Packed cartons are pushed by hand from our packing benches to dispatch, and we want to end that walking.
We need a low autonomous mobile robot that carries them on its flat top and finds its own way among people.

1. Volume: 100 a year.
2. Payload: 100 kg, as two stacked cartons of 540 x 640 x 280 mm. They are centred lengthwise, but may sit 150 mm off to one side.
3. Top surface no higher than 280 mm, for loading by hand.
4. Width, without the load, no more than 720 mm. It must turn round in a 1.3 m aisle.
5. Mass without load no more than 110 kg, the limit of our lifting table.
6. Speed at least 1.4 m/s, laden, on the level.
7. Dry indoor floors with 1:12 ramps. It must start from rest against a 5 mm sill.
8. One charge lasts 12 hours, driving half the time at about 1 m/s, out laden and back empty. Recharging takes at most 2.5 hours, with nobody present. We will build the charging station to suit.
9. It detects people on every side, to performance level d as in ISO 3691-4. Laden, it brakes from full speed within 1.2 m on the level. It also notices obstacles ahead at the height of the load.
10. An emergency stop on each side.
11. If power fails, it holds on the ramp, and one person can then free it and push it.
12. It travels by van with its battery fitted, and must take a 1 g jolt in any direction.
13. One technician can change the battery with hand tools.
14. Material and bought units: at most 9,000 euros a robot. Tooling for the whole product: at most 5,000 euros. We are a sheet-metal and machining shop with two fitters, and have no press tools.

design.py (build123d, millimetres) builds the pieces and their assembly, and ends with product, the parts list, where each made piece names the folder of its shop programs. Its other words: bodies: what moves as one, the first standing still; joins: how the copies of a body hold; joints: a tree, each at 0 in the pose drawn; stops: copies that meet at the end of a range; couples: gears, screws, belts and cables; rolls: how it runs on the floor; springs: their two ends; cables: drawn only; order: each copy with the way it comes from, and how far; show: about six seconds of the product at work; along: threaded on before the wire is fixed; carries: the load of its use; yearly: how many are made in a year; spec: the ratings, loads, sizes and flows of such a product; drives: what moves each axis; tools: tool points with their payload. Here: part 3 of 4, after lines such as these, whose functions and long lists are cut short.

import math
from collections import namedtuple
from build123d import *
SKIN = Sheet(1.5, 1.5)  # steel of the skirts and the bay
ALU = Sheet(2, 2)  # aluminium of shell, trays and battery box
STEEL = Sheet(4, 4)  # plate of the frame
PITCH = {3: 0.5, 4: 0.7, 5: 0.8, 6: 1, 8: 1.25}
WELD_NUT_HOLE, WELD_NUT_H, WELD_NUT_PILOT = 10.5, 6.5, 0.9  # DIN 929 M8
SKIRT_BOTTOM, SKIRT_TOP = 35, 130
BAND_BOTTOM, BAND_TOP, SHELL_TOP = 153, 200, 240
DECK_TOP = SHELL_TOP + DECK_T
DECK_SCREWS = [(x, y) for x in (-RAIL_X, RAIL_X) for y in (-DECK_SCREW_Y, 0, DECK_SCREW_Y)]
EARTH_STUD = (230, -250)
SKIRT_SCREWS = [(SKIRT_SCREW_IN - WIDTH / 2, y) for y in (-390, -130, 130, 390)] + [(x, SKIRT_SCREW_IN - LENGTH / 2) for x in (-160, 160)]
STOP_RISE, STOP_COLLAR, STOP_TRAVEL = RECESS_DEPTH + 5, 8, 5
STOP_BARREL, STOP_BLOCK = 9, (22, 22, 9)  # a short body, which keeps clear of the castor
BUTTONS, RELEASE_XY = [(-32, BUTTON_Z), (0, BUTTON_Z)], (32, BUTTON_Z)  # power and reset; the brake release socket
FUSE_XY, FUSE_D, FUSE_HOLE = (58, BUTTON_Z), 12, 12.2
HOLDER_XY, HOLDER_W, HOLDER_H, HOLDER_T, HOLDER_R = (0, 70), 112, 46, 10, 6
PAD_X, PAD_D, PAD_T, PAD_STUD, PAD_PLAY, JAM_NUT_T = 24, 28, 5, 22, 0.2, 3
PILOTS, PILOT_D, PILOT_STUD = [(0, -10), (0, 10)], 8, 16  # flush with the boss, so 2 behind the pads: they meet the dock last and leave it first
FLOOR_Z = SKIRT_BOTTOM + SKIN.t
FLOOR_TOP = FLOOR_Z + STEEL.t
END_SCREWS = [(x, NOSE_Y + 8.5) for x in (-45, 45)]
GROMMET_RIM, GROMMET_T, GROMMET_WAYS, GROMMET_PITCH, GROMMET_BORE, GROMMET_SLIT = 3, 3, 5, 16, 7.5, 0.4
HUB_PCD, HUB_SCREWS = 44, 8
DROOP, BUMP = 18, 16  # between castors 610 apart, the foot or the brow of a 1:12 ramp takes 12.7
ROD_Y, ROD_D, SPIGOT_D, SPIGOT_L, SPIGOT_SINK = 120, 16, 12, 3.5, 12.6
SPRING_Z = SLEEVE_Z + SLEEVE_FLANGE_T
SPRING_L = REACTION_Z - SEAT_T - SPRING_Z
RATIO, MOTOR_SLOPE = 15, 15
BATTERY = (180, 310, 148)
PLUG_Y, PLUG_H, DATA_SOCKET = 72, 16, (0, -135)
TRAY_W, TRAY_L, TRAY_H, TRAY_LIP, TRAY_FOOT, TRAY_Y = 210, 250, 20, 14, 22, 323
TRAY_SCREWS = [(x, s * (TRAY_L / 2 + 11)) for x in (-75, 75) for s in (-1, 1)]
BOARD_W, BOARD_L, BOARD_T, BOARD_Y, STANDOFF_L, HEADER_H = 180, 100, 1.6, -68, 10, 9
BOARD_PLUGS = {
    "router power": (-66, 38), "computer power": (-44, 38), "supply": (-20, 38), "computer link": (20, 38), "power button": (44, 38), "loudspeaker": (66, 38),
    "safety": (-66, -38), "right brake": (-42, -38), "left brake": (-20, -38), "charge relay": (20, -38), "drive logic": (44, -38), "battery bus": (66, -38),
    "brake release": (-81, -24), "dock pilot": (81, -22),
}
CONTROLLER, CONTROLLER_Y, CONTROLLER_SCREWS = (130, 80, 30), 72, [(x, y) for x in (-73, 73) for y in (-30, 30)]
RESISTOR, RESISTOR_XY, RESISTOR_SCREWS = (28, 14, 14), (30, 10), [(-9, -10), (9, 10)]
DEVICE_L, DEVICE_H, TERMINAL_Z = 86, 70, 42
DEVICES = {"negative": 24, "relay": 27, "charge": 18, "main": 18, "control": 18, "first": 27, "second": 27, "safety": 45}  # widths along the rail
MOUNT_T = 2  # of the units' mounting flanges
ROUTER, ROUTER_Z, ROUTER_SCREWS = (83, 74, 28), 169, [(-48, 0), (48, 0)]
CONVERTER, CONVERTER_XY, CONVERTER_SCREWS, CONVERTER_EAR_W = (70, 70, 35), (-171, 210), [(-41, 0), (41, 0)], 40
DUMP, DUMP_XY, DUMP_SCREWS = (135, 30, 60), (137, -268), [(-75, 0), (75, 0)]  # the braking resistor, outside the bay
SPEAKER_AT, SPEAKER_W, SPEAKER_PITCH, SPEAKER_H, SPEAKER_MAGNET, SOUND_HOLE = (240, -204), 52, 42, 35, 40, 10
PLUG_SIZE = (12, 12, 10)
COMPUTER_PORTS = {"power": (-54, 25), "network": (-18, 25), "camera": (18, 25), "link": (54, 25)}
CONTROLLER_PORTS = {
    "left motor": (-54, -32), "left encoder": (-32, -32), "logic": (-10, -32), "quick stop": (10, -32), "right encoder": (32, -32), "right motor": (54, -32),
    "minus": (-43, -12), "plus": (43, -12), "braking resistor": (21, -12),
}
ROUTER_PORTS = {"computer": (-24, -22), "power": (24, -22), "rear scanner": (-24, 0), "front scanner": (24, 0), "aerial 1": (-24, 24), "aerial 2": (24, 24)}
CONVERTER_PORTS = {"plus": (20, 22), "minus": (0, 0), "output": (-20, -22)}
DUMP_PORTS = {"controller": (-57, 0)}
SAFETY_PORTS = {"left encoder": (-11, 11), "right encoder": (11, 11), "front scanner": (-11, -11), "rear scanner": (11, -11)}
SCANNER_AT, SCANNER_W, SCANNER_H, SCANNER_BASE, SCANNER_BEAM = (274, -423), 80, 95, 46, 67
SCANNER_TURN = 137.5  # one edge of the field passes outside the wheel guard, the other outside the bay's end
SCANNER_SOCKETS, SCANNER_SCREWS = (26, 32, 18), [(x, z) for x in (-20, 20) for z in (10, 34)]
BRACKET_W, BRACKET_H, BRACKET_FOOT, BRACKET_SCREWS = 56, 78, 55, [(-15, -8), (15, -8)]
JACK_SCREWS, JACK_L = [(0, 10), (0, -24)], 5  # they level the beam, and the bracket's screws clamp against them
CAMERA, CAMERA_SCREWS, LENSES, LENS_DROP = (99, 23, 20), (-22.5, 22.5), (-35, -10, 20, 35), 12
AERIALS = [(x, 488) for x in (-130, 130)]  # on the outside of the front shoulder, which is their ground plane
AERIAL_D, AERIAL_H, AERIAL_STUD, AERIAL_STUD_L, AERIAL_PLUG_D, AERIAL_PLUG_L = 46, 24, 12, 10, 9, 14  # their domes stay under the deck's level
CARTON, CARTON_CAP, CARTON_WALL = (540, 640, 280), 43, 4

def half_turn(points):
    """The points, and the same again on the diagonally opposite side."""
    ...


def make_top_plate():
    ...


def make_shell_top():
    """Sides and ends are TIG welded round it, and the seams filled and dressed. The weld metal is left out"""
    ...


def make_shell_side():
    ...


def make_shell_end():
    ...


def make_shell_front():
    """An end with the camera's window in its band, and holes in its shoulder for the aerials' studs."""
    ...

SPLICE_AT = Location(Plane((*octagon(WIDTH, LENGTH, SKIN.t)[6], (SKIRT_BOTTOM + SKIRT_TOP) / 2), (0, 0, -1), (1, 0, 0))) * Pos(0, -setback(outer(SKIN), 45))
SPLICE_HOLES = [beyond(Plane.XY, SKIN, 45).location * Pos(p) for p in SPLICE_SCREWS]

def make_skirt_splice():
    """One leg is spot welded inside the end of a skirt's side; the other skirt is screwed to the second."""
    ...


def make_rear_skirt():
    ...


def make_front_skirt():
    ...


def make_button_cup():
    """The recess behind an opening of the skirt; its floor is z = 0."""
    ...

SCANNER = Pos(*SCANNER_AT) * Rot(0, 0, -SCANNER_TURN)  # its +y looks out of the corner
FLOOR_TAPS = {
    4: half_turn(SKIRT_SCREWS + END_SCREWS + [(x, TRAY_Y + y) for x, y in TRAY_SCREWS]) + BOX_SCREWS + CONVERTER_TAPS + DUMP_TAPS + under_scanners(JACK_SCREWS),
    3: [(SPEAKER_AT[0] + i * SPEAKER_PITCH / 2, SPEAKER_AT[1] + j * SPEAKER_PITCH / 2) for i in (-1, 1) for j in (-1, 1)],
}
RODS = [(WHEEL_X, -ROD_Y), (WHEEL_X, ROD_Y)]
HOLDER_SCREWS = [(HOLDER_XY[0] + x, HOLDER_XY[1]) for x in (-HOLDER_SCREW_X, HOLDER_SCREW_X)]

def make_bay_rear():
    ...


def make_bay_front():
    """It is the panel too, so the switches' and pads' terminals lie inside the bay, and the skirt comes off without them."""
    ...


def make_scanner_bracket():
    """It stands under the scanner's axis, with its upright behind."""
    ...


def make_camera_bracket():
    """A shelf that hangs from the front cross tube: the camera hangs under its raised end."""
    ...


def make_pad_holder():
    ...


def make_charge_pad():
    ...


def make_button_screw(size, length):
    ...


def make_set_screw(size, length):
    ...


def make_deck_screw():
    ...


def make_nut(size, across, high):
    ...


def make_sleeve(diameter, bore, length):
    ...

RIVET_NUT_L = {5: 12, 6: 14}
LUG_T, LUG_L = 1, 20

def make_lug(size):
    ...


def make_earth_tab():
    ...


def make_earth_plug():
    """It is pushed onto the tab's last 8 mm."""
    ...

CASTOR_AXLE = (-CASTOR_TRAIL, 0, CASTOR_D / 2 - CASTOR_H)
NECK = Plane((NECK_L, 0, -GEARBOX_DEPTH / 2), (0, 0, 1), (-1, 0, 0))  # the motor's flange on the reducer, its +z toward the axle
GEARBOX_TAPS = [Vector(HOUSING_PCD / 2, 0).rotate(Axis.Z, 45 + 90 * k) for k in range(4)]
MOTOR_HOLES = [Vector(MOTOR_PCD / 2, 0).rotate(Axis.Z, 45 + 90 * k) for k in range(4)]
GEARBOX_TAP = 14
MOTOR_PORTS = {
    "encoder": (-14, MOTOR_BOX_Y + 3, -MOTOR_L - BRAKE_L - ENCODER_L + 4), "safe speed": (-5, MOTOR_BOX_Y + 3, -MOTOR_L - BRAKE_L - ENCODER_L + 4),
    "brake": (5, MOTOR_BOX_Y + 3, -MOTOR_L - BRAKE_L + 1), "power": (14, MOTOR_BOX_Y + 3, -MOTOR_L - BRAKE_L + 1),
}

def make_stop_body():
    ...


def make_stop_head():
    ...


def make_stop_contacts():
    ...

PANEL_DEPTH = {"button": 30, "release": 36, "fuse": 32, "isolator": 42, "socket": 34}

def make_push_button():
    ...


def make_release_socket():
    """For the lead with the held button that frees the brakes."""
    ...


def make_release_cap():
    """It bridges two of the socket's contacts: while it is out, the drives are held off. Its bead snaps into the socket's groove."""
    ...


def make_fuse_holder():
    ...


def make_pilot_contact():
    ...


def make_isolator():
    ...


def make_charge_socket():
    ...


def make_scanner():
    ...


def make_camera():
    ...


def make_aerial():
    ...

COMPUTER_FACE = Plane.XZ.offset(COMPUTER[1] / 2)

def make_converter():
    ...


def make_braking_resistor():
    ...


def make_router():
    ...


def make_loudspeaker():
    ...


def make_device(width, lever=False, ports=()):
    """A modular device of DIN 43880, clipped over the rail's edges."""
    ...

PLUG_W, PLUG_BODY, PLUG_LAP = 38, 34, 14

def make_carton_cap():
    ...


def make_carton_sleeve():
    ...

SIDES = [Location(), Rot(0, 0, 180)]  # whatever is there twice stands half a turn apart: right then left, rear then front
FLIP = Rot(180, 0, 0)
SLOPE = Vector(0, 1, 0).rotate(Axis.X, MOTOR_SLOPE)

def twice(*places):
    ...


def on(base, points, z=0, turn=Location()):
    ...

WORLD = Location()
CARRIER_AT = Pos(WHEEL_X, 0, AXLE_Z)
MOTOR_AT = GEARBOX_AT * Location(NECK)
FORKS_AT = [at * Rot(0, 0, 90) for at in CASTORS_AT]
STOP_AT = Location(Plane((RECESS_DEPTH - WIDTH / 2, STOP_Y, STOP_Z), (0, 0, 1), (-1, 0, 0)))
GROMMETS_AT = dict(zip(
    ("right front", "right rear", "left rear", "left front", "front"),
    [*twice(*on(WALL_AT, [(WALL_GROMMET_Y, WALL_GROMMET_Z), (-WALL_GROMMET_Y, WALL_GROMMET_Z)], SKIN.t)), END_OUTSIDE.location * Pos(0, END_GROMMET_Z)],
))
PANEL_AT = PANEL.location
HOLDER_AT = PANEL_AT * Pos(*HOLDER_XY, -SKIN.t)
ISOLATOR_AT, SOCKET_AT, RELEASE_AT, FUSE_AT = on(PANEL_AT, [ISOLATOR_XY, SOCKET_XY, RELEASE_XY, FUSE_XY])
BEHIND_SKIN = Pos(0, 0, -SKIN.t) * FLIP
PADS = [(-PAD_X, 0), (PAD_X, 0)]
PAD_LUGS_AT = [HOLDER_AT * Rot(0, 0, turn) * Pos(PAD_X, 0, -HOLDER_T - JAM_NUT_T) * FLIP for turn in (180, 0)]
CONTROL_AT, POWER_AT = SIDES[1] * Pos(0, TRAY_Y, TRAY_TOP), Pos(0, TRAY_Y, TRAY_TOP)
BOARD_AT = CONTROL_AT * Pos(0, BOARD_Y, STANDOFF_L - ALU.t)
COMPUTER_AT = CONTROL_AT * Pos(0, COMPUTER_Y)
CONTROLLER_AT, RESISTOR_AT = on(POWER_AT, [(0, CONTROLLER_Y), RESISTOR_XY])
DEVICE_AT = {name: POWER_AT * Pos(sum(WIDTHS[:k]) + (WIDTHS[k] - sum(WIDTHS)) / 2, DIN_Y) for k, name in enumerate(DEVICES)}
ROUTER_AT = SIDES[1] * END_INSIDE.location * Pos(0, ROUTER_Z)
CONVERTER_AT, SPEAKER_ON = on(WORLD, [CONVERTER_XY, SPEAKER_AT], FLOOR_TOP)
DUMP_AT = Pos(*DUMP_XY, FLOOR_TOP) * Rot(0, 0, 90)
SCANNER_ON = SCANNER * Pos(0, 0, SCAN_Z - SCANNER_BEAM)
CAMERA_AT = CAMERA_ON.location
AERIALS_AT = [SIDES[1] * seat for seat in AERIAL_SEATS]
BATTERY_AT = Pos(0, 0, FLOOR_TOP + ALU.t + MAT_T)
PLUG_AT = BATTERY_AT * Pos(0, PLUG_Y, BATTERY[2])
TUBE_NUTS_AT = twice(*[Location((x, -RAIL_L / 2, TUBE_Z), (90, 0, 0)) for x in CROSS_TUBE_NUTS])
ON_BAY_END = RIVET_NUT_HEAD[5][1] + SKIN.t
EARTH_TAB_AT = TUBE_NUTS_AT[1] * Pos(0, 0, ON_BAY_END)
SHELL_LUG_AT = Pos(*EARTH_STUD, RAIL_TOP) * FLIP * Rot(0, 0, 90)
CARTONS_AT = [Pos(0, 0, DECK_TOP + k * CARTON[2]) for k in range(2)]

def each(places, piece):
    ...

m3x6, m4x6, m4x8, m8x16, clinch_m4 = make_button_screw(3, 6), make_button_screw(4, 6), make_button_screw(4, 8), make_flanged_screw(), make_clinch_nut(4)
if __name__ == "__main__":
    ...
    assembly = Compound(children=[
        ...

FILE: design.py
        DEVICE_AT["safety"] * make_device(DEVICES["safety"], ports=SAFETY_PORTS.values()),  # Safety controller-1
        *each(on(CONTROL_AT, TRAY_SCREWS, ALU.t - TRAY_H) + on(POWER_AT, TRAY_SCREWS, ALU.t - TRAY_H), m4x6),  # Tray screw
        CONVERTER_AT * make_converter(),  # Converter-1
        *each(on(CONVERTER_AT, CONVERTER_SCREWS, MOUNT_T), m4x6),  # Converter screw
        DUMP_AT * make_braking_resistor(),  # Braking resistor-1
        *each(on(DUMP_AT, DUMP_SCREWS, MOUNT_T), m4x6),  # Braking resistor screw
        SPEAKER_ON * make_loudspeaker(),  # Loudspeaker-1
        *each(on(WORLD, FLOOR_TAPS[3], FLOOR_TOP + MOUNT_T), m3x6),  # Loudspeaker screw

        SIDES[1] * make_bay_rear(),  # Bay rear-1
        *each(on(ROUTER_AT, ROUTER_SCREWS, -SKIN.t, FLIP), clinch_m4),  # Router clinch nut
        ROUTER_AT * make_router(),  # Router-1
        *each(on(ROUTER_AT, ROUTER_SCREWS, MOUNT_T), m4x6),  # Router screw
        make_bay_front(),  # Bay front-1
        *each(on(PANEL_AT, BUTTONS), make_push_button()),  # Push button
        *each(on(PANEL_AT, BUTTONS, 0, BEHIND_SKIN), make_nut(19, 22, 3)),  # Push button nut
        RELEASE_AT * make_release_socket(),  # Release socket-1
        RELEASE_AT * BEHIND_SKIN * make_nut(19, 22, 3),  # Release socket nut-1
        RELEASE_AT * make_release_cap(),  # Release cap-1
        FUSE_AT * make_fuse_holder(),  # Release fuse-1
        FUSE_AT * BEHIND_SKIN * make_nut(FUSE_D, 15, 3),  # Release fuse nut-1
        ISOLATOR_AT * make_isolator(),  # Isolator-1
        ISOLATOR_AT * BEHIND_SKIN * make_nut(30, 36, 5),  # Isolator nut-1
        SOCKET_AT * make_charge_socket(),  # Charge socket-1
        SOCKET_AT * BEHIND_SKIN * make_nut(24, 30, 4),  # Charge socket nut-1
        HOLDER_AT * make_pad_holder(),  # Pad holder-1
        *each(on(HOLDER_AT, PADS), make_charge_pad()),  # Charge pad
        *each(on(HOLDER_AT, PADS, -HOLDER_T, FLIP), make_nut(6, 10, JAM_NUT_T)),  # Pad jam nut
        *each(PAD_LUGS_AT, make_lug(6)),  # Pad lug
        *each([at * Pos(0, 0, LUG_T) for at in PAD_LUGS_AT], make_nut(6, 10, 5.2)),  # Pad nut
        *each(on(HOLDER_AT, PILOTS), make_pilot_contact()),  # Pilot contact
        *each(on(HOLDER_AT, PILOTS, -HOLDER_T, FLIP), make_nut(4, 7, 3.2)),  # Pilot nut
        *each(on(PANEL_AT, HOLDER_SCREWS), make_button_screw(4, 10)),  # Holder screw
        *each(on(WORLD, half_turn(END_SCREWS), FLOOR_TOP + SKIN.t), make_button_screw(4, 5)),  # Bay screw

        *each(twice(SCANNER * Pos(0, 0, FLOOR_TOP)), make_scanner_bracket()),  # Scanner bracket
        *each(twice(SCANNER_ON), make_scanner()),  # Scanner
        *each(twice(*[SCANNER_ON * Location((x, -SCANNER_W / 2 - STEEL.t, z), (90, 0, 0)) for x, z in SCANNER_SCREWS]), make_button_screw(4, 10)),  # Scanner screw
        *each(twice(*on(SCANNER, BRACKET_SCREWS, FLOOR_Z, FLIP)), m4x8),  # Bracket screw
        *each(twice(*on(SCANNER, JACK_SCREWS, FLOOR_TOP - JACK_L, FLIP)), make_set_screw(4, JACK_L)),  # Jack screw
        make_camera_bracket(),  # Camera bracket-1
        CAMERA_AT * make_camera(),  # Depth camera-1

        *each(on(CAMERA_AT, [(x, 0) for x in CAMERA_SCREWS], ALU.t), m3x6),  # Camera screw
        *each([at * Pos(0, 0, ON_BAY_END + under) for at, under in zip(TUBE_NUTS_AT, (0, LUG_T, ALU.t, ALU.t))], make_button_screw(5, 16)),  # Tube screw
        EARTH_TAB_AT * make_earth_tab(),  # Earth tab-1
        EARTH_TAB_AT * make_earth_plug(),  # Earth plug-1

        make_rear_skirt(),  # Rear skirt-1
        SIDES[1] * make_front_skirt(),  # Front skirt-1
        *each(twice(SPLICE_AT), make_skirt_splice()),  # Skirt splice
        *each(twice(*[SPLICE_AT * hole * Pos(0, 0, SKIN.t) for hole in SPLICE_HOLES]), clinch_m4),  # Splice clinch nut
        *each(twice(*[SPLICE_AT * hole * BEHIND_SKIN for hole in SPLICE_HOLES]), m4x6),  # Splice screw
        *each(twice(STOP_AT), make_button_cup()),  # Button cup
        *each(twice(STOP_AT), make_stop_body()),  # Stop button body
        *each(twice(STOP_AT), make_stop_head()),  # Stop button head
        *each(twice(STOP_AT * BEHIND_SKIN), make_sleeve(29, 22, 6)),  # Stop button nut
        *each(twice(STOP_AT), make_stop_contacts()),  # Stop button contacts
        *each(on(WORLD, half_turn(SKIRT_SCREWS), SKIRT_BOTTOM, FLIP), m4x6),  # Skirt screw

        make_shell_top(),  # Shell top-1
        *each(SIDES, make_shell_side()),  # Shell side
        make_shell_end(),  # Shell end-1
        SIDES[1] * make_shell_front(),  # Shell front-1
        *each(AERIALS_AT, make_aerial()),  # Aerial
        *each([at * Pos(0, 0, -ALU.t) * FLIP for at in AERIALS_AT], make_nut(AERIAL_STUD, 16, 4)),  # Aerial nut
        Pos(*EARTH_STUD, SHELL_TOP) * FLIP * make_sleeve(4, 0, 10),  # Earth stud-1
        SHELL_LUG_AT * make_lug(4),  # Shell earth lug-1
        SHELL_LUG_AT * Pos(0, 0, LUG_T) * make_nut(4, 7, 3.2),  # Earth nut-1
        Pos(0, 0, SHELL_TOP) * make_top_plate(),  # Top plate-1
        *each(on(WORLD, DECK_SCREWS, DECK_TOP), make_deck_screw()),  # Deck screw

        *each(CARTONS_AT, make_carton_sleeve()),  # Carton sleeve
        *each([at * p for at in CARTONS_AT for p in (Location(), Pos(0, 0, CARTON[2]) * FLIP)], make_carton_cap()),  # Carton cap
    ])


# ---------------------------------------------------------------- product


def c(name, *numbers):
    """The copies of a piece by their numbers."""
    return [f"{name}-{k}" for k in numbers]


def upto(name, count):
    return c(name, *range(1, count + 1))


def share(name, count, side):
    """The copies that belong to one of two like groups, or to one of four."""
    return c(name, *range(side * count + 1, (side + 1) * count + 1))


def made(name, material, finish, **more):
    return {name: {"folder": name.lower().replace(" ", "_"), "material": material, "finish": finish, **more}}


def unit(bought, parts):
    """The pieces of a bought unit: name, then material, finish, grams and any threads."""
    return {name: {"bought": bought, "material": p[0], "finish": p[1], "grams": p[2], **({"threads": p[3]} if len(p) > 3 else {})} for name, p in parts.items()}


def thread(size, start, end, male=False, pitch=None):
    return {"male": male, "d": size, "pitch": pitch or PITCH[size], "from": list(start), "to": list(end)}


def put(copies, way, travel):
    return {"put": copies if isinstance(copies, list) else [copies], "from": list(way), "travel": travel}


def spot(place, point=(0, 0, 0)):
    return list((place * Pos(point)).position)


def heading(place, way=(0, 0, 1)):
    return list(Vector(spot(place, way)) - Vector(spot(place)))


ABOVE, BELOW, FRONT, REAR, RIGHT, LEFT = (0, 0, 1), (0, 0, -1), (0, 1, 0), (0, -1, 0), (1, 0, 0), (-1, 0, 0)
HANDS, ENDS = ("right", "left"), ("rear", "front")
CORNERS = ("rear left", "rear right", "front left", "front right")
BLACK, FRAME_PAINT, ZINC, ALUMINIUM = "#25282b paint", "#1a1b1d paint", "zinc steel", "aluminium"
S235, DC01, A5052, A6061 = "mild steel S235", "steel DC01", "aluminium 5052-H32", "aluminium 6061-T6"

STANDARD = {
    "Castor screw": "ISO4762 M8x16", "Dowel": "ISO2338 5x16", "Carrier screw": "ISO4762 M6x25",
    "Bearing outer ring": "BEARING 6004", "Bearing inner ring": "BEARING 6004", "Reducer screw": "ISO4762 M6x55", "Motor screw": "ISO4762 M5x20",
    "Wheel screw": "ISO4762 M6x20", "Bush screw": "ISO4762 M5x25", "Foot screw": "ISO4026 M4x10", "Jack screw": "ISO4026 M4x5",
    "Box clinch nut": "CLINCH M4", "Control clinch nut": "CLINCH M4", "Power clinch nut": "CLINCH M4", "Splice clinch nut": "CLINCH M4", "Router clinch nut": "CLINCH M4",
    "Resistor clinch nut": "CLINCH M3", "Standoff": "STANDOFF M3x10",
    "Box screw": "ISO7380 M4x6", "Tray screw": "ISO7380 M4x6", "Skirt screw": "ISO7380 M4x6", "Splice screw": "ISO7380 M4x6", "Bay screw": "ISO7380 M4x5",
    "Converter screw": "ISO7380 M4x6", "Braking resistor screw": "ISO7380 M4x6", "Router screw": "ISO7380 M4x6", "Guard screw": "ISO7380 M5x8", "Tube screw": "ISO7380 M5x16",
    "Bar screw": "ISO7380 M4x8", "Computer screw": "ISO7380 M4x8", "Controller screw": "ISO7380 M4x8", "Rail screw": "ISO7380 M4x8", "Bracket screw": "ISO7380 M4x8",
    "Scanner screw": "ISO7380 M4x10", "Holder screw": "ISO7380 M4x10",
    "Board screw": "ISO7380 M3x6", "Loudspeaker screw": "ISO7380 M3x6", "Camera screw": "ISO7380 M3x6", "Resistor screw": "ISO7380 M3x6",
    "Pad jam nut": "ISO4035 M6", "Pad nut": "ISO4032 M6", "Pilot nut": "ISO4032 M4", "Earth stud": "STUD M4x10", "Earth nut": "ISO4032 M4",
}

pieces = {
    **made("Top plate", A6061, "#c9ccce aluminium"),
    **made("Shell top", A5052, BLACK),
    **made("Shell side", A5052, BLACK),
    **made("Shell end", A5052, BLACK),
    **made("Front skirt", DC01, BLACK),
    **made("Rear skirt", DC01, BLACK),
    **made("Button cup", DC01, BLACK),
    **{k: v for name in ("Floor plate", "Cross rib", "Castor pocket", "Post", "Deck rail", "Cross tube", "Scanner bracket") for k, v in made(name, S235, FRAME_PAINT).items()},
    **{k: v for name in ("Wheel carrier", "Gearbox plate", "Bearing housing", "Wheel hub") for k, v in made(name, A6061, ALUMINIUM).items()},
    **made("Axle", "steel C45", "blackened steel"),
    **made("Tread", "TPU", "#c98a1e plastic"),
    **made("Guide rod", "hardened shaft steel", "ground steel"),
    **made("Support post", "free-cutting steel 11SMnPb30", ZINC),
    **made("Rod foot", "free-cutting steel 11SMnPb30", ZINC),
    **made("Droop washer", "rubber NR", "black rubber"),
    **made("Spring", "spring steel", "blackened steel"),
    **made("Reaction plate", S235, ZINC),
    **{k: v for name in ("Battery box", "Battery bar", "Control tray", "Power tray") for k, v in made(name, A5052, ALUMINIUM).items()},
    **made("Camera bracket", A5052, FRAME_PAINT),
    **made("Battery mat", "rubber NR", "black rubber"),
    **made("Bar pad", "foam", "dark grey foam"),
    **made("Pad holder", "acetal (POM)", "black plastic"),
    **made("Charge pad", "brass C360", "nickel"),
    **made("Main board", "FR4", "green"),
    **made("Wheel guard", A5052, FRAME_PAINT),
    **made("Skirt splice", DC01, BLACK),
    **made("Shell front", A5052, BLACK),
    **made("Bay wall", DC01, FRAME_PAINT),
    **made("Bay front", DC01, BLACK),
    **made("Bay rear", DC01, BLACK),
    **made("Spring seat", "acetal (POM)", "white plastic"),
    **made("Bearing spacer", "free-cutting steel 11SMnPb30", "blackened steel"),
    **made("Bush sleeve", A6061, ALUMINIUM),
    **{name: {"bought": size} for name, size in STANDARD.items()},
    "Deck screw": {"bought": "ISO10642 M6x25", "finish": "stainless steel"},
    **unit("blind rivet nut M6, flat head, sheet 0.5-3, steel", {"Deck rivet nut": (ZINC, ZINC, 4.3, [thread(6, (0, 0, -RIVET_NUT_L[6] / 2), (0, 0, -RIVET_NUT_L[6]))])}),
    **unit("blind rivet nut M5, flat head, sheet 0.5-3, steel", {"Tube rivet nut": (ZINC, ZINC, 2.1, [thread(5, (0, 0, -RIVET_NUT_L[5] / 2), (0, 0, -RIVET_NUT_L[5]))])}),
    **unit("hexagon weld nut DIN 929 M8, steel", {"Castor nut": (S235, FRAME_PAINT, 6, [thread(8, (0, 0, WELD_NUT_H), (0, 0, -WELD_NUT_PILOT))])}),
    **{k: v for name in ("Lower rod screw", "Upper rod screw") for k, v in unit("flanged button head screw ISO 7380-2 M8 x 16", {name: ("steel", "blackened steel", 10, [thread(8, (0, 0, 0), (0, 0, -16), male=True)])}).items()},
    **unit("swivel castor for guided vehicles, top plate 100 x 85, 80 x 32 polyurethane, 25 offset, 150 kg", {
        "Castor plate": (ZINC, ZINC, 295), "Castor fork": (ZINC, ZINC, 280), "Castor wheel": ("polyurethane", "#c98a1e plastic", 160),
    }),
    **unit("right-angle bevel planetary reducer 15:1, 30 N m, hollow output 18 mm, for a 60 mm servo flange", {
        "Reducer case": ("aluminium", "#3d5a80 paint", 1050, [thread(6, p, p - Vector(0, 0, GEARBOX_TAP)) for p in GEARBOX_TAPS] + [thread(5, NECK.from_local_coords(p), NECK.from_local_coords(p + Vector(0, 0, GEARBOX_TAP))) for p in MOTOR_HOLES]),
        "Reducer output": ("steel", "steel", 480),
        "Reducer input": ("steel", "steel", 200),
    }),
    **unit("brushless servo motor 24 V 200 W, 11 A, 0.64 N m, 3000 rpm, 60 mm flange, spring-applied brake 1.5 N m, encoder 2500 lines with a separate PL d sine channel", {
        "Motor case": ("aluminium", "black paint", 330), "Motor stator": ("copper and laminated steel", "copper", 480), "Motor rotor": ("steel", "steel", 340),
        "Motor brake": ("steel", ZINC, 420), "Motor encoder": ("pa6", "black plastic", 90),
    }),
    **unit("rotary shaft seal 25 x 42 x 7, type A, nbr", {"Shaft seal": ("rubber", "black rubber", 13)}),
    "Circlip": {"bought": "shaft circlip DIN 471 20 x 1.2, groove 19 x 1.3", "material": "spring steel", "finish": "blackened spring steel", "grams": 1.3, "flexible": True},
    **unit("parallel key DIN6885 A 6 x 6 x 28, steel C45", {"Key": ("steel C45", "bright steel", 7.5)}),
    **unit("linear ball bush 16 x 28 x 37, standard, 774 N", {"Ball bush": ("bearing steel", "ground steel", 69)}),
    "Bush circlip": {"bought": "bore circlip DIN 472 28 x 1.2, groove 29.4 x 1.3", "material": "spring steel", "finish": "blackened spring steel", "grams": 1.8, "flexible": True},
    **unit("rubber bump stop 25 x 30, stud M6 x 10", {"Bump stop": ("rubber", "black rubber", 24, [thread(6, (0, 0, 0), (0, 0, 10), male=True)])}),
    **unit("lithium iron phosphate battery pack 25.6 V 60 Ah, 60 A, with handles, protection board, thermistor, 50 A fuse, CAN socket and touch-proof 50 A connector pair", {
        "Battery": ("abs", "#2f6fb0 plastic", 13700), "Harness plug": ("pc", "#5b74d6 plastic", 40),
    }),
    **unit("split push-in rubber grommet for five plugged cables to 7 mm, 84 x 24 slot, 1.5 mm panel", {"Grommet": ("rubber", "grey rubber", 14)}),
    **unit("fanless industrial computer 24 V 35 W", {"Computer": ("aluminium", "dark grey paint", 1000)}),
    **unit("dual-band wireless router 24 V 5 W, three Ethernet ports, two aerial sockets", {"Router": ("aluminium", "#2b3f66 paint", 180)}),
    **unit("stud-mount puck aerial for metal panels, 2.4 and 5 GHz, 46 x 24, with keyed coaxial socket and plugged lead", {
        "Aerial": ("asa", "black plastic", 50, [thread(AERIAL_STUD, (0, 0, 0), (0, 0, -AERIAL_STUD_L), True, 1)]),
        "Aerial nut": ("nickel brass", "nickel", 4, [thread(AERIAL_STUD, (0, 0, 0), (0, 0, 4), pitch=1)]),
    }),
    **unit("two-channel brushless motor controller 24 V, 2 x 30 A peak, braking chopper 25 A at 31 V, separate logic supply, safe torque off, quick stop and encoder inputs, CAN", {"Motor controller": ("aluminium", "black paint", 450)}),
    **unit("aluminium-clad resistor 47 ohm 25 W, with leads", {"Precharge resistor": ("aluminium", "gold", 14)}),
    **unit("aluminium-clad braking resistor 1.5 ohm 200 W, 165 x 30 x 60, IP65", {"Braking resistor": ("aluminium", ALUMINIUM, 470)}),
    **unit("potted DC-DC converter 18-36 V to 24 V 150 W, IP67, with remote on input", {"Converter": ("aluminium", ALUMINIUM, 420)}),
    **unit("splash-proof loudspeaker 52 x 52, 8 ohm, 5 W", {"Loudspeaker": (ZINC, ZINC, 105)}),
    **unit("top-hat mounting rail EN 60715 35 x 7.5, 200 long", {"Mounting rail": (ZINC, ZINC, 70)}),
    **unit("rail distribution block 80 A", {"Negative block": ("pa6", "#2f6fb0 plastic", 70)}),
    **unit("circuit breaker 60 V DC 32 A, one pole", {"Power breaker": ("pa6", "white plastic", 110)}),
    **unit("circuit breaker 60 V DC 6 A, one pole", {"Control breaker": ("pa6", "white plastic", 110)}),
    **unit("modular two-pole relay 32 A DC with mirror contact, coil 24 V", {"Charge relay": ("pa6", "grey plastic", 170)}),
    **unit("modular contactor 63 A DC with mirror contact, coil 24 V", {"Contactor": ("pa6", "grey plastic", 210)}),
    **unit("safety controller 24 V 4 W, with two-axis speed monitor and delayed outputs", {"Safety controller": ("pa6", "yellow plastic", 250)}),
    **unit("safety laser scanner, type 3, PL d, 270 degrees, IP65, 24 V 6 W, 80 x 80 x 95", {"Scanner": ("pc", "black plastic", 500, [thread(4, (x, -SCANNER_W / 2, z), (x, 8 - SCANNER_W / 2, z)) for x, z in SCANNER_SCREWS])}),
    **unit("stereo depth camera, USB 5 V 2 W", {"Depth camera": ("aluminium", "black paint", 72, [thread(3, (x, 0, 0), (x, 0, -6)) for x in CAMERA_SCREWS])}),
    **unit("emergency stop switch, short sealed body with plug, flat 40 mm mushroom, keyed 22 mm hole, twist release, 2 NC, 24 V 3 A", {
        "Stop button body": ("pa6", "black plastic", 14, [thread(22, (0, 0, -STOP_BARREL), (0, 0, -0.5), True, 1.5)]),
        "Stop button head": ("pa6", "#e0322c plastic", 14),
        "Stop button nut": ("pa6", "grey plastic", 4, [thread(22, (0, 0, 0), (0, 0, 6), pitch=1.5)]),
        "Stop button contacts": ("pa6", "grey plastic", 10),
    }),
    **unit("sealed stainless push switch, 19 mm hole, 24 V 2 A, with lead", {
        "Push button": ("stainless steel 304", "stainless steel", 25, [thread(19, (0, 0, 0), (0, 0, -16), True, 1)]),
        "Push button nut": ("nickel brass", "nickel", 4, [thread(19, (0, 0, 0), (0, 0, 3), pitch=1)]),
    }),
    **unit("keyed panel socket, six contacts, 19 mm hole, 36 V 2 A, with leads and snap-in bridging cap", {
        "Release socket": ("pa6", "black plastic", 18, [thread(19, (0, 0, 0), (0, 0, -16), True, 1)]),
        "Release socket nut": ("nickel brass", "nickel", 4, [thread(19, (0, 0, 0), (0, 0, 3), pitch=1)]),
        "Release cap": ("pa6", "yellow plastic", 5),
    }),
    **unit("touch-proof panel fuse holder, 12 mm hole, with ceramic fuse 5 x 20, 2 A", {
        "Release fuse": ("pa6", "black plastic", 7, [thread(FUSE_D, (0, 0, 0), (0, 0, -10), True, 1)]),
        "Release fuse nut": ("pa6", "black plastic", 1, [thread(FUSE_D, (0, 0, 0), (0, 0, 3), pitch=1)]),
    }),
    **unit("contact stud for spring probes, head 8 x 3, M4 x 16, 2 A, with lead", {"Pilot contact": ("nickel brass", "nickel", 3, [thread(4, (0, 0, 0), (0, 0, -PILOT_STUD), male=True)])}),
    **unit("battery isolator switch 48 V 100 A, keyed 30 mm panel hole", {
        "Isolator": ("pa6", "red plastic", 110, [thread(30, (0, 0, 0), (0, 0, -14), True, 1.5)]),
        "Isolator nut": ("pa6", "black plastic", 4, [thread(30, (0, 0, 0), (0, 0, 5), pitch=1.5)]),
    }),
    **unit("two-pole panel socket 32 A with pilot contact, touch-proof, keyed 24 mm panel hole", {
        "Charge socket": ("pa6", "black plastic", 35, [thread(24, (0, 0, 0), (0, 0, -14), True, 1.5)]),
        "Charge socket nut": ("pa6", "black plastic", 3, [thread(24, (0, 0, 0), (0, 0, 4), pitch=1.5)]),
    }),
    **unit("crimp ring lug M6, 6 mm2", {"Pad lug": ("copper, tinned", "tin", 3)}),
    **unit("earth tab M5, 6.3 wide, with insulated push-on receptacle", {"Earth tab": ("copper, tinned", "tin", 1), "Earth plug": ("pa6", "yellow plastic", 2)}),
    **unit("crimp ring lug M4, 2.5 mm2", {"Shell earth lug": ("copper, tinned", "tin", 2)}),
    "Carton sleeve": {"bought": "shipping carton 540 x 640 x 280, sleeve", "material": "card", "finish": "#a88a55 card", "grams": 450, "prop": True},
    "Carton cap": {"bought": "shipping carton 540 x 640 x 280, cap", "material": "card", "finish": "#aa9f8a card", "grams": 300, "prop": True},
}

bodies, joints, stops, couples, springs, drives, joins = {"frame": ["Floor plate-1"]}, [], [], [], [], [], []
order = []

# Frame: MIG stitch welds in a fixture, then powder coat
joins += [[copy, "Floor plate-1", "weld"] for copy in upto("Cross rib", 2) + upto("Bay wall", 2) + upto("Castor pocket", 4)]
joins += [[other, side, "weld"] for other in upto("Cross rib", 2) + upto("Cross tube", 2) for side in upto("Bay wall", 2)]
joins += [[f"Post-{k + 1}", other, "weld"] for k in range(4) for other in (f"Castor pocket-{k + 1}", f"Deck rail-{k % 2 + 1}")]
joins += [[tube, rail, "weld"] for tube in upto("Cross tube", 2) for rail in upto("Deck rail", 2)]
joins += [[f"Castor nut-{k + 1}", f"Castor pocket-{k // 4 + 1}", "weld"] for k in range(16)]
joins += [[f"Deck rivet nut-{k + 1}", f"Deck rail-{k // 3 + 1}", "crimp"] for k in range(6)]
joins += [[f"Tube rivet nut-{k + 1}", f"Cross tube-{k // 2 + 1}", "crimp"] for k in range(4)]
order += [
    *[{"group": f"{corner} pocket", "steps": [{"put": [f"Castor pocket-{k + 1}"]}, put(share("Castor nut", 4, k), ABOVE, 10)]} for k, corner in enumerate(CORNERS)],
    {"put": ["Floor plate-1"]},
    put(upto("Cross rib", 2), ABOVE, 60),
    *[put(f"@{corner} pocket", ABOVE, 60) for corner in CORNERS],
    *[put(upto(name, count), ABOVE, 110) for name, count in (("Bay wall", 2), ("Post", 4), ("Cross tube", 2), ("Deck rail", 2), ("Deck rivet nut", 6))],
    put(c("Tube rivet nut", 1, 2), REAR, 30),
    put(c("Tube rivet nut", 3, 4), FRONT, 30),
]

# Castors, which are changed from below. The treads, pressed with 330 N each, grip 400 N at a friction of 0.6, and the castors carry the rest: 260 N empty, 1240 N laden.
for k, corner in enumerate(CORNERS):
    plate, fork, wheel = (f"Castor {part}-{k + 1}" for part in ("plate", "fork", "wheel"))
    bodies |= {f"{corner} fork": [fork], f"{corner} castor": [wheel]}
    joints += [
        {"name": f"{corner} swivel", "type": "hinge", "on": "frame", "moves": f"{corner} fork", "at": spot(FORKS_AT[k]), "axis": ABOVE},
        {"name": f"{corner} castor", "type": "hinge", "on": f"{corner} fork", "moves": f"{corner} castor", "at": spot(FORKS_AT[k], CASTOR_AXLE), "axis": LEFT},
    ]
    order += [put([plate, fork, wheel], BELOW, 140)]
order += [put(upto("Castor screw", 16), BELOW, 130)]

# Drives: 0.64 N m x 15 x 0.9 = 8.6 N m rated; 3000 rpm / 15 = 200 rpm, or 1.57 m/s
for s, (hand, side) in enumerate(zip(HANDS, SIDES)):
    one, some = lambda name: f"{name}-{s + 1}", lambda name, count: share(name, count, s)
    out, inward, back = heading(side, (1, 0, 0)), heading(side, (-1, 0, 0)), heading(side * MOTOR_AT, BELOW)
    reducer, motor = [one(f"Reducer {part}") for part in ("case", "output", "input")], [one(f"Motor {part}") for part in ("case", "stator", "rotor", "brake", "encoder")]
    outer_rings, inner_rings, seats = some("Bearing outer ring", 2), some("Bearing inner ring", 2), some("Spring seat", 2)
    sleeves, bushes, clips = some("Bush sleeve", 2), some("Ball bush", 4), some("Bush circlip", 4)
    bodies[f"{hand} carrier"] = [
        *map(one, ("Wheel carrier", "Gearbox plate", "Bearing housing", "Shaft seal", "Reducer case", "Motor case", "Motor stator", "Motor brake", "Motor encoder")),
        *some("Dowel", 2), *some("Carrier screw", 4), *outer_rings, *some("Reducer screw", 4), *some("Motor screw", 4), *sleeves, *bushes, *clips, *some("Bush screw", 8),
    ]
    bodies[f"{hand} wheel"] = [*map(one, ("Axle", "Bearing spacer", "Circlip", "Key", "Reducer output", "Wheel hub", "Tread")), *inner_rings, *some("Wheel screw", HUB_SCREWS)]
    bodies[f"{hand} rotor"] = [one("Motor rotor"), one("Reducer input")]
    joints += [
        {"name": f"{hand} suspension", "type": "slide", "on": "frame", "moves": f"{hand} carrier", "at": spot(side * CARRIER_AT), "axis": ABOVE, "range": [-DROOP, BUMP]},
        {"name": f"{hand} wheel", "type": "hinge", "on": f"{hand} carrier", "moves": f"{hand} wheel", "at": spot(side * CARRIER_AT), "axis": LEFT},
        {"name": f"{hand} rotor", "type": "hinge", "on": f"{hand} carrier", "moves": f"{hand} rotor", "at": spot(side * MOTOR_AT), "axis": back},
    ]
    stops += [
        {"joint": f"{hand} suspension", "at": -DROOP, "between": [sleeves[0], some("Droop washer", 2)[0]]},
        {"joint": f"{hand} suspension", "at": BUMP, "between": [one("Wheel carrier"), some("Bump stop", 2)[0]]},
    ]
    couples += [{"follows": f"{hand} rotor", "drive": f"{hand} wheel", "ratio": RATIO * inward[0], "between": [one("Reducer input"), one("Reducer output")], "unit": True}]
    drives += [{"joint": f"{hand} wheel", "by": [one("Motor stator"), one("Motor rotor")], "rated": 8.6, "peak": 20, "speed": 1200, "brake": True}]
    springs += [{"copy": copy, "from": [f"{hand} carrier", spot(side, (*rod, SPRING_Z))], "to": ["frame", spot(side, (*rod, SPRING_Z + SPRING_L))]} for copy, rod in zip(some("Spring", 2), RODS)]
    joins += [[one("Shaft seal"), one("Bearing housing"), "press"]] + [[ring, one("Axle"), "press"] for ring in [*inner_rings, one("Key")]]
    joins += [[dowel, one("Wheel carrier"), "press"] for dowel in some("Dowel", 2)] + [[one("Tread"), one("Wheel hub"), "overmould"], [one("Circlip"), one("Axle"), "snap"]]
    joins += [[washer, foot, "glue"] for washer, foot in zip(some("Droop washer", 2), some("Rod foot", 2))] + [[clip, sleeves[k // 2], "snap"] for k, clip in enumerate(clips)]
    order += [
        {"group": f"{hand} wheel", "steps": [{"put": [one("Wheel hub")]}, {"put": [one("Tread")], "in_place": "poured"}]},  # injected round the hub
        {"group": f"{hand} arch", "steps": [
            {"put": [one("Wheel carrier")]}, put(some("Dowel", 2), inward, 20), put(sleeves, ABOVE, 80), put(some("Bush screw", 8), BELOW, 60),
            put(bushes[::2], BELOW, 50), put(clips[::2], BELOW, 10), put(bushes[1::2], ABOVE, 50), put(clips[1::2], ABOVE, 10),
        ]},
        {"group": f"{hand} drive", "steps": [
            {"put": [one("Bearing housing")]},
            put([outer_rings[0], inner_rings[0]], inward, 30),
            put(one("Bearing spacer"), out, 40),
            put([outer_rings[1], inner_rings[1]], out, 30),
            put(one("Shaft seal"), out, 20),
            put(one("Gearbox plate"), out, 20),
            put(one("Axle"), out, 110),  # pressed in against a sleeve on the inboard inner ring
            put(one("Circlip"), inward, 60),
            put(one("Key"), heading(side, SLOPE), 15),
            put(reducer, inward, 60),
            put(some("Reducer screw", 4), out, 70),
            put(motor, back, 50),
            put(some("Motor screw", 4), back, 25),
            put(f"@{hand} arch", out, 60),
            put(some("Carrier screw", 4), inward, 35),
            put(f"@{hand} wheel", out, 50),
            put(some("Wheel screw", HUB_SCREWS), out, 30),
        ]},
        {"group": f"{hand} suspension", "steps": [  # built upside down on the reaction plate
            {"put": [one("Reaction plate")]},
            put(some("Bump stop", 2), BELOW, 20),
            put([*some("Guide rod", 2), one("Support post")], BELOW, 40),
            put(some("Upper rod screw", 3), ABOVE, 30),
            put(seats, BELOW, 190),
            put(some("Spring", 2), BELOW, 190),
            put(f"@{hand} drive", BELOW, 160),
            put(some("Droop washer", 2), BELOW, 30),
            put(some("Rod foot", 2), BELOW, 30),
            put(some("Foot screw", 2), out, 15),
            put(one("Wheel guard"), out, 70),
            put(some("Guard screw", 2), ABOVE, 15),
        ]},
        {"put": [f"@{hand} suspension"], "path": [[0, 0, SPIGOT_L + 1], [230 * out[0], 0, 0]]},
        put(some("Lower rod screw", 3), BELOW, 30),
    ]

# Trays and the units on the floor plate
RAIL_DEVICES = ["Negative block-1", *upto("Power breaker", 2), "Charge relay-1", "Control breaker-1", *upto("Contactor", 2), "Safety controller-1"]
joins += [[copy, "Control tray-1", "press"] for copy in upto("Standoff", 6) + upto("Control clinch nut", 4)]
joins += [[copy, "Power tray-1", "press"] for copy in upto("Power clinch nut", 7) + upto("Resistor clinch nut", 2)] + [[copy, "Mounting rail-1", "snap"] for copy in RAIL_DEVICES]
order += [
    {"group": "control tray", "steps": [
        {"put": ["Control tray-1"]}, put(upto("Standoff", 6), BELOW, 15), put(upto("Control clinch nut", 4), BELOW, 10),
        put("Main board-1", ABOVE, 20), put(upto("Board screw", 6), ABOVE, 15), put("Computer-1", ABOVE, 30), put(upto("Computer screw", 4), ABOVE, 15),
    ]},
    {"group": "power tray", "steps": [
        {"put": ["Power tray-1"]}, put(upto("Power clinch nut", 7) + upto("Resistor clinch nut", 2), BELOW, 10),
        put(["Motor controller-1", "Precharge resistor-1"], ABOVE, 30), put(upto("Controller screw", 4) + upto("Resistor screw", 2), ABOVE, 15),
        put("Mounting rail-1", ABOVE, 20), put(upto("Rail screw", 3), ABOVE, 15), *[put(copy, ABOVE, 80) for copy in RAIL_DEVICES],
    ]},
    put("@control tray", REAR, 380),
    put("@power tray", FRONT, 380),
    put(upto("Tray screw", 8), ABOVE, 15),
    {"put": ["Converter-1"], "path": [[0, 0, 100], [-200, 0, 0]]},
    {"put": ["Braking resistor-1"], "path": [[0, 0, 5], [0, -360, 0]]},
    put("Loudspeaker-1", ABOVE, 200),
    put(upto("Converter screw", 2) + upto("Braking resistor screw", 2) + upto("Loudspeaker screw", 4), ABOVE, 15),
]

# The bay's ends, with the panel, the router and the camera
PANEL_UNITS = ("Release socket", "Release fuse", "Isolator", "Charge socket")
joins += [[copy, "Bay rear-1", "press"] for copy in upto("Router clinch nut", 2)] + [["Release cap-1", "Release socket-1", "snap"]]
order += [
    {"group": "bay rear", "steps": [{"put": ["Bay rear-1"]}, put(upto("Router clinch nut", 2), REAR, 10), put("Router-1", FRONT, 30), put(upto("Router screw", 2), FRONT, 15)]},
    {"group": "bay front", "steps": [
        {"put": ["Bay front-1"]},
        put([*upto("Push button", 2), *[f"{name}-1" for name in PANEL_UNITS]], FRONT, 50), put([*upto("Push button nut", 2), *[f"{name} nut-1" for name in PANEL_UNITS]], REAR, 50),
        put("Pad holder-1", REAR, 20), put(upto("Holder screw", 2), FRONT, 15), put(upto("Charge pad", 2), FRONT, 30),
        put(upto("Pad jam nut", 2), REAR, 20), put(upto("Pad lug", 2), REAR, 20), put(upto("Pad nut", 2), REAR, 20),
        put(upto("Pilot contact", 2), FRONT, 30), put(upto("Pilot nut", 2), REAR, 20),
        put("Release cap-1", FRONT, 30),
    ]},
    {"group": "camera", "steps": [
        {"put": ["Camera bracket-1"]}, put("Depth camera-1", heading(CAMERA_AT, BELOW), 30), put(upto("Camera screw", 2), heading(CAMERA_AT), 15),
    ]},
    put("@bay rear", REAR, 160),
    put("@bay front", FRONT, 130),
    put(upto("Bay screw", 4), ABOVE, 15),
    put("@camera", FRONT, 130),
    put(c("Tube screw", 3, 4), FRONT, 25),
    put("Earth tab-1", REAR, 20),
    put(c("Tube screw", 1, 2), REAR, 25),
    put("Earth plug-1", RIGHT, 20),
]

# Battery: it goes in and out whole, by its handles, with no live metal to touch
joins += [[copy, "Battery box-1", "press"] for copy in upto("Box clinch nut", 4)] + [["Bar pad-1", "Battery bar-1", "glue"]]
order += [
    {"group": "battery box", "steps": [{"put": ["Battery box-1"]}, put(upto("Box clinch nut", 4), BELOW, 10)]},
    {"group": "battery bar", "steps": [{"put": ["Battery bar-1"]}, put("Bar pad-1", BELOW, 30)]},
    put("@battery box", ABOVE, 220),
    put(upto("Box screw", 4), ABOVE, 20),
    put("Battery mat-1", ABOVE, 220),
    put("Battery-1", ABOVE, 220),
    put("@battery bar", ABOVE, 80),
    put(upto("Bar screw", 4), ABOVE, 20),
    put("Harness plug-1", FRONT, 30),
]

# Scanners
for s, (end, side) in enumerate(zip(ENDS, SIDES)):
    order += [
        {"group": f"{end} scanner", "steps": [{"put": [f"Scanner bracket-{s + 1}"]}, put(f"Scanner-{s + 1}", ABOVE, 60), put(share("Scanner screw", 4, s), heading(side * SCANNER, REAR), 15)]},
        put(f"@{end} scanner", ABOVE, 130),
        put(share("Bracket screw", 2, s), BELOW, 15),
        put(share("Jack screw", 2, s), BELOW, 15),
    ]

# The harness goes through the open slots with its plugs on; the split grommets are then closed round it and pushed home
order += [put(c("Grommet", 1, 2), RIGHT, 10), put(c("Grommet", 3, 4), LEFT, 10), put("Grommet-5", FRONT, 10)]

# Skirts, with the cups TIG welded behind their openings
for s, (end, side) in enumerate(zip(ENDS, SIDES)):
    skirt, (recess, body, head, nut, contacts) = f"{end.title()} skirt-1", (f"{name}-{s + 1}" for name in ("Button cup", "Stop button body", "Stop button head", "Stop button nut", "Stop button contacts"))
    out, inward = heading(side * STOP_AT), heading(side * STOP_AT, BELOW)
    bodies[f"{end} stop button"] = [head]
    joints += [{"name": f"{end} stop", "type": "slide", "on": "frame", "moves": f"{end} stop button", "at": spot(side * STOP_AT, (0, 0, STOP_RISE)), "axis": inward, "range": [0, STOP_TRAVEL], "holds_by": [head, body]}]
    splice, leg = f"Skirt splice-{s + 1}", side * SPLICE_AT * SPLICE_HOLES[0]
    joins += [[recess, skirt, "weld"], [splice, skirt, "weld"]] + [[copy, splice, "press"] for copy in share("Splice clinch nut", 2, s)]
    welded = [put(recess, inward, 40), put(splice, inward, 40), put(share("Splice clinch nut", 2, s), heading(leg), 10)]
    order += [
        {"group": f"{end} skirt", "steps": [{"put": [skirt]}, *welded, put([body, head], out, 60), put(nut, inward, 20), put(contacts, inward, 20)]},
        put(f"@{end} skirt", heading(side, Vector(-1, -1, 0).normalized()), 200),
        put(share("Skirt screw", len(SKIRT_SCREWS), s), BELOW, 15),
    ]
order += [put(share("Splice screw", 2, s), heading(side * SPLICE_AT * SPLICE_HOLES[0], BELOW), 15) for s, side in enumerate(SIDES)]

# Shell, deck and load
SHELL_ENDS = ["Shell end-1", "Shell front-1"]
joins += [[copy, "Shell top-1", "weld"] for copy in upto("Shell side", 2) + SHELL_ENDS] + [["Earth stud-1", "Shell top-1", "press"]]
joins += [[side, end, "weld"] for side in upto("Shell side", 2) for end in SHELL_ENDS]
CARTON_STACK = ["Carton cap-1", "Carton sleeve-1", "Carton cap-2", "Carton cap-3", "Carton sleeve-2", "Carton cap-4"]
joins += [[upper, lower, "rests"] for upper, lower in zip(CARTON_STACK, ["Top plate-1", *CARTON_STACK])]
order += [
    {"group": "upper shell", "steps": [
        {"put": ["Shell top-1"]}, put("Earth stud-1", ABOVE, 15), put("Shell side-1", RIGHT, 40), put("Shell side-2", LEFT, 40),
        put("Shell end-1", REAR, 130), put("Shell front-1", FRONT, 130), put("Shell earth lug-1", BELOW, 15), put("Earth nut-1", BELOW, 15),
        put(upto("Aerial", 2), heading(AERIALS_AT[0]), 30), put(upto("Aerial nut", 2), heading(AERIALS_AT[0], BELOW), 30),
    ]},
    put("@upper shell", ABOVE, 120),
    put("Top plate-1", ABOVE, 40),
    put(upto("Deck screw", 6), ABOVE, 35),
    *[put(copy, ABOVE, 60) for copy in CARTON_STACK],
]


def port(place, point, way, body="frame"):
    """Where a cable leaves a unit, and which way."""
    return body, Vector(spot(place, point)), Vector(heading(place, way))


def cable(d, colour, start, *legs):
    """A cable with bends of 3.5 diameters' radius, by routes and the ports that they lead to. Each move of a route runs along one axis
    to that coordinate, or to the port's. Where the route is empty, the cable hangs free."""
    through = [start]
    for route, end in zip(legs[::2], legs[1::2]):
        corners = [through[-1][1]]
        for move in route.split():
            point, axis = list(corners[-1]), "xyz".index(move[0])
            point[axis] = float(move[1:]) if move[1:] else tuple(end[1])[axis]
            corners.append(Vector(point))
        for before, corner, after in zip(corners, corners[1:], corners[2:]):
            into, onward = (corner - before).normalized(), (after - corner).normalized()
            for point, way in ((corner - into * 3.5 * d, into), (corner + onward * 3.5 * d, onward)):
                if min((point - through[-1][1]).length, (point - end[1]).length) > 1:
                    through.append(("frame", point, way))
        through.append((end[0], end[1], -end[2]))
    return {"d": d, "finish": f"{colour} rubber", "through": [[body, list(point), list(way)] for body, point, way in through]}


def grommet(name, way):
    """One of a grommet's ways, from outside the bay."""
    return port(GROMMETS_AT[name], ((way - GROMMET_WAYS // 2) * GROMMET_PITCH, 0, GROMMET_T), ABOVE)


def terminal(device, end, x=0, z=TERMINAL_Z):
    return port(DEVICE_AT[device], (x, end[1] * DEVICE_L / 2, z), end)


def on_plug(place, point, height=0):
    return port(place, (*point, height + PLUG_SIZE[2]), ABOVE)


def on_board(name, y=0):
    return port(BOARD_AT * Pos(0, y), (*BOARD_PLUGS[name], BOARD_T + HEADER_H), ABOVE)


def on_controller(name):
    return on_plug(CONTROLLER_AT, CONTROLLER_PORTS[name], CONTROLLER[2])


def on_safety(name):
    return on_plug(DEVICE_AT["safety"], SAFETY_PORTS[name], DEVICE_H)


def on_computer(name):
    return on_plug(COMPUTER_AT * COMPUTER_FACE.location, COMPUTER_PORTS[name])


def on_router(name):
    return on_plug(ROUTER_AT, ROUTER_PORTS[name], ROUTER[2])


def on_converter(name):
    return on_plug(CONVERTER_AT, CONVERTER_PORTS[name], CONVERTER[2])


def on_resistor(end):
    return port(RESISTOR_AT, (end[0] * RESISTOR[0] / 2, 0, RESISTOR[2] / 2), end)


def on_motor(hand, name):
    return port(SIDES[HANDS.index(hand)] * MOTOR_AT, MOTOR_PORTS[name], BELOW, f"{hand} carrier")


def on_scanner(end, z):
    return port(SIDES[ENDS.index(end)] * SCANNER_ON * Rot(0, 0, SCANNER_TURN), (-SCANNER_SOCKETS[0] / 2, -11, z), LEFT)


def on_stop(end):
    return port(SIDES[ENDS.index(end)] * STOP_AT, (STOP_BLOCK[0] / 2, 0, -STOP_BARREL - STOP_BLOCK[2] / 2), RIGHT)


def on_button(k):
    return port(PANEL_AT, (*BUTTONS[k], -PANEL_DEPTH["button"]), BELOW)

def on_release(x, y):
    return port(RELEASE_AT, (x, y, -PANEL_DEPTH["release"]), BELOW)


def on_fuse(x):
    return port(FUSE_AT, (x, 0, -PANEL_DEPTH["fuse"]), BELOW)


def on_pilot(k):
    return port(HOLDER_AT, (*PILOTS[k], -PILOT_STUD), BELOW)


def on_isolator(x, y):
    return port(ISOLATOR_AT, (x, y, -PANEL_DEPTH["isolator"]), BELOW)


def on_socket(x, y):
    return port(SOCKET_AT, (x, y, -PANEL_DEPTH["socket"]), BELOW)


def on_lug(place, reach=LUG_L):
    return port(place, (reach, 0, 3.3), RIGHT)


def on_aerial(k):
    outward = math.copysign(1, AERIALS[k][0])
    return port(AERIALS_AT[k], (outward * AERIAL_PLUG_D / 2, 0, AERIAL_PLUG_D / 2 - AERIAL_STUD_L - AERIAL_PLUG_L), (outward, 0, 0))


def on_camera():
    return port(CAMERA_AT, (0, -CAMERA[1] / 2, -LENS_DROP), REAR)


def on_loudspeaker():
    return port(SPEAKER_ON, (-SPEAKER_MAGNET / 2, 0, SPEAKER_H - 7), LEFT)


def on_battery(x):
    return port(PLUG_AT, (x, 2 * PLUG_BODY + PLUG_LAP, PLUG_H / 2), FRONT)


# Battery rail: 25.6 V, 60 Ah, 60 A at most, in 6 mm2. The pack's 50 A fuse, plug, isolator, 32 A main breaker, two contactors in series, motor controller.
#   The 47 ohm resistor bridges the second contactor: the first closes on 0.55 A and charges the controller's 2 mF, and the second closes 0.5 s later.
#   Each motor (11 A, 26 A peak) has a 30 A channel of the controller, by its power cable; its encoder goes to that channel's input.
#   Braking charges the pack. If that is full, cold or cut off, the controller's chopper holds the rail at 31 V through the 1.5 ohm resistor on the floor plate:
#   21 A and 640 W, against 580 W at the start of a laden stop down 1:12. Down such a ramp the speed is held to 1 m/s, which returns 140 W of the resistor's 200.
# Charge rail: 29.2 V, 28 A through its own 32 A breaker to the isolator. The charge relay breaks both poles of the pads, which lie 16 mm behind the skirt's face.
#   The dock puts its own 24 V on the two pilot contacts, which are joined to nothing but an optocoupler. That enables the relay's driver, so off the dock
#   the pads are dead whatever the program does. The touch-proof socket goes straight to the breaker, so a flat battery can be charged.
#   The relay's mirror contact and the socket's pilot contact go to the safety controller, which holds the drives off while the relay is shut or a plug is in.
# Control rail: 24 V, 6 A from the converter, behind the 6 A breaker, to the main board. The board feeds computer (1.5 A), router (0.2 A), the motor controller's
#   logic and encoders (0.2 A), charge relay and safety controller (1.8 A with scanners, contactor coils and brakes), and makes 5 V and 3.3 V. The camera takes 5 V by USB.
#   The power button pulls the converter's remote line low, and the board then holds it there. At a second press or a low battery the board has the computer
#   shut down and lets go, which leaves the whole rail dead and a tenth of the charge in the pack. The computer starts when the rail comes up.
#   No two headers of the board are alike.
# Brakes: 24 V, 0.3 A each, from a safe output of the safety controller through the board's two switches; a 27 V clamp ends their current quickly, and without it they hold.
#   The held button on the plug-in lead puts both coils straight across the isolator's output, through a 2 A fuse and the board's diodes, so a dead robot can be pushed:
#   it needs neither converter nor program, nor the main and control breakers, and a 24 V battery in its handle stands in for a flat pack. Pack and battery each have a diode there.
#   The lead uses four of the release socket's contacts. The cap bridges the other two, and while it is out the safety controller holds the drives off.
# Stop circuit: two closed channels in each button, each scanner's field outputs and each encoder's own sine channel go to the safety controller.
#   On a stop it has the motors brake at 1.2 m/s2 and watches the ramp; at standstill, or at once if the ramp is not kept, it takes their torque away and drops the brakes.
#   Laden, that asks 210 N of the treads on the level, where they grip 265 N even at a friction of 0.4, and 370 N down a dry 1:12, where they grip 400 N.
#   The encoders cannot see a skid, so the scanners' field is 2.4 m at full speed, for a laden slide down a damp 1:12, and the board's inertial sensor reports one.
#   After a scanner's stop the contactors stay shut; a button or a fault opens both as well, until the reset button is pressed.
#   The loudspeaker is wired to the board. There is no fan: the bay's steel sheds its 60 W.
# The aerials' leads are long enough to lift the shell and pull their plugs.
# The cables pass the battery beside its box, and are tied to the trays, walls and posts. The ties are left out
cables = [
    # Battery rail
    cable(4.5, "red", on_battery(-9), "y225 x-54 y396 x z y", on_isolator(7, 6)),
    cable(4.5, "red", on_isolator(-7, 6), "y396 z138 x z y", terminal("main", FRONT, 0, 46)),
    cable(4.5, "red", terminal("main", REAR, 0, 46), "y204 x y", terminal("first", REAR, 0, 46)),
    cable(4.5, "red", terminal("first", FRONT, -3, 46), "y324 x y", terminal("second", FRONT, 3, 46)),
    cable(4.5, "red", terminal("second", REAR, -11, 46), "y195 x106 y z138 x z", on_controller("plus")),
    cable(4.5, "black", on_battery(9), "y198 z x y", terminal("negative", REAR, 6, 46)),
    cable(4.5, "black", terminal("negative", FRONT, 6, 46), "y z138 x z", on_controller("minus")),
    cable(2, "red", on_resistor(LEFT), "x0 z x y", terminal("first", FRONT, 0, 28)),
    cable(2, "red", on_resistor(RIGHT), "x y312 z117 y297 z135 y213 z y", terminal("second", REAR, 9, 36)),
    cable(6, "orange", on_plug(DUMP_AT, DUMP_PORTS["controller"], DUMP[2]), "z x", grommet("right rear", 3), "x90 z123 x48 y-282 x106 y303 x y z", on_controller("braking resistor")),
    # Charge rail
    cable(4.5, "red", on_lug(PAD_LUGS_AT[0]), "x60 z120 y459 x-3 y330 z75 x z y", terminal("relay", FRONT, 7, 46)),
    cable(4.5, "black", on_lug(PAD_LUGS_AT[1]), "x-69 y330 x-105 z138 x z y", terminal("relay", FRONT, -7, 46)),
    cable(4.5, "red", terminal("relay", REAR, -9, 36), "y204 x y", terminal("charge", REAR, 1, 36)),
    cable(4.5, "black", terminal("relay", REAR, 7, 26), "y204 x y", terminal("negative", REAR, 0, 26)),
    cable(4.5, "red", on_socket(-4.5, 2), "y378 z138 x6 y204 x z y", terminal("charge", REAR, 0, 46)),
    cable(4.5, "black", on_socket(4.5, 2), "y390 z129 x z y", terminal("negative", FRONT, -2, 36)),
    cable(4.5, "red", terminal("charge", FRONT, 0, 46), "y330 x z138 y399 z y", on_isolator(0, -7)),
    cable(3, "grey", on_socket(0, -6), "y465 z102 x60 z x y", terminal("safety", FRONT, 14, 20)),
    cable(3, "grey", terminal("relay", FRONT, 0, 14), "y324 x y", terminal("safety", FRONT, 2, 14)),
    cable(3, "grey", terminal("relay", REAR, 0, 14), "y207 x-106 y-165 z45 x z96 y z", on_board("charge relay")),
    cable(2, "black", on_pilot(0), "y483 x-106 z75 y207 z102 y x z", on_board("dock pilot", -5)),
    cable(2, "red", on_pilot(1), "y483 z54 x-99 y177 z105 y x z", on_board("dock pilot", 5)),
    # Control rail and data
    cable(3, "red", terminal("main", REAR, -3, 24), "y210 x y", terminal("control", REAR, 3, 24)),
    cable(3, "red", on_converter("plus"), "z138 x-129 y z x", grommet("left front", 4), "x y330 z y", terminal("control", FRONT, 0, 46)),
    cable(3, "black", on_converter("minus"), "z135 y285 x-132 y z x", grommet("left front", 3), "x z129 y348 z y", terminal("negative", FRONT, -6, 24)),
    cable(5, "grey", on_converter("output"), "z x-132 y x", grommet("left front", 2), "x-54 z141 y282 x-106 y x-18 z99 x z", on_board("supply")),
    cable(3, "grey", on_button(0), "y468 x106 z75 y-270 x z96 y z", on_board("power button")),
    cable(4, "black", on_board("computer power"), "z114 x15 y-342 x y-312 z y", on_computer("power")),
    cable(4, "black", on_board("computer link"), "z114 x z y", on_computer("link")),
    cable(4, "black", on_board("router power"), "z x y", on_router("power")),
    cable(5, "blue", on_computer("network"), "y-309 x60 z x y", on_router("computer")),
    cable(5, "violet", on_board("drive logic"), "z135 x-99 y282 x-54 y x z", on_controller("logic")),
    cable(4, "violet", on_plug(BATTERY_AT, DATA_SOCKET, BATTERY[2]), "z220 x y-186 z96 y z", on_board("battery bus")),
    cable(3, "black", on_loudspeaker(), "x168 z y x", grommet("right rear", 4), "x90 z96 y-333 x y z", on_board("loudspeaker")),
    cable(4, "black", on_camera(), "", grommet("front", 2), "y384 x106 y-288 z x y", on_computer("camera")),
    cable(3, "black", on_aerial(1), "x-200 y450 z x y", grommet("front", 4), "y291 x-106 y-339 x z y", on_router("aerial 2")),
    cable(3, "black", on_aerial(0), "x200 y450 z x y", grommet("front", 0), "y384 z192 x103 y363 z171 y-351 x z y", on_router("aerial 1")),
    # Drives
    cable(5, "green", on_motor("right", "encoder"), "", grommet("right front", 0), "x69 z120 x y z", on_controller("right encoder")),
    cable(5, "yellow", on_motor("right", "safe speed"), "", grommet("right front", 1), "x54 z219 y x z", on_safety("right encoder")),
    cable(4, "black", on_motor("right", "brake"), "", grommet("right front", 2), "x78 z144 x106 y-159 x z102 y z", on_board("right brake")),
    cable(7, "orange", on_motor("right", "power"), "", grommet("right front", 3), "x y303 z126 y z", on_controller("right motor")),
    cable(5, "green", on_motor("left", "encoder"), "", grommet("left rear", 0), "x-66 z135 x-106 y312 z90 x z126 y z", on_controller("left encoder")),
    cable(5, "yellow", on_motor("left", "safe speed"), "", grommet("left rear", 1), "x-69 z147 x-106 y240 x z189 y z", on_safety("left encoder")),
    cable(4, "black", on_motor("left", "brake"), "", grommet("left rear", 2), "x-72 y-312 z147 y x-39 z96 x z", on_board("left brake")),
    cable(7, "orange", on_motor("left", "power"), "", grommet("left rear", 3), "x y-300 x-104.5 y306 z126 x y z", on_controller("left motor")),
    # Brake release
    cable(2, "red", on_isolator(-7, -3), "y459 x z y", on_fuse(-2.5)),
    cable(2, "red", on_fuse(2.5), "y471 z93 y456 z x y", on_release(4, 4)),
    cable(2, "black", terminal("negative", FRONT, 6, 14), "y345 x z y", on_release(-4, 4)),
    cable(4, "black", on_release(-3, -3), "y396 x105 z138 y x51 z96 x z", on_board("brake release")),
    cable(3, "grey", on_release(4, -3), "y378 z126 x z y", terminal("safety", FRONT, 2, 34)),
    # Stop circuit
    cable(6, "yellow", on_board("safety"), "z102 x24 z150 x105 y201 x36 z x y", terminal("safety", REAR, 0, 46)),
    cable(5, "yellow", on_stop("rear"), "z x", grommet("left rear", 4), "x-69 z147 x-106 z y162 x y", terminal("safety", REAR, 15, 36)),
    cable(5, "yellow", on_stop("front"), "z x", grommet("right front", 4), "x57 z x y", terminal("safety", FRONT, 15, 46)),
    cable(5, "yellow", on_scanner("rear", -5), "x132 z126 y z x", grommet("right rear", 0), "x69 y-306 x106 y x54 z219 x z", on_safety("rear scanner")),
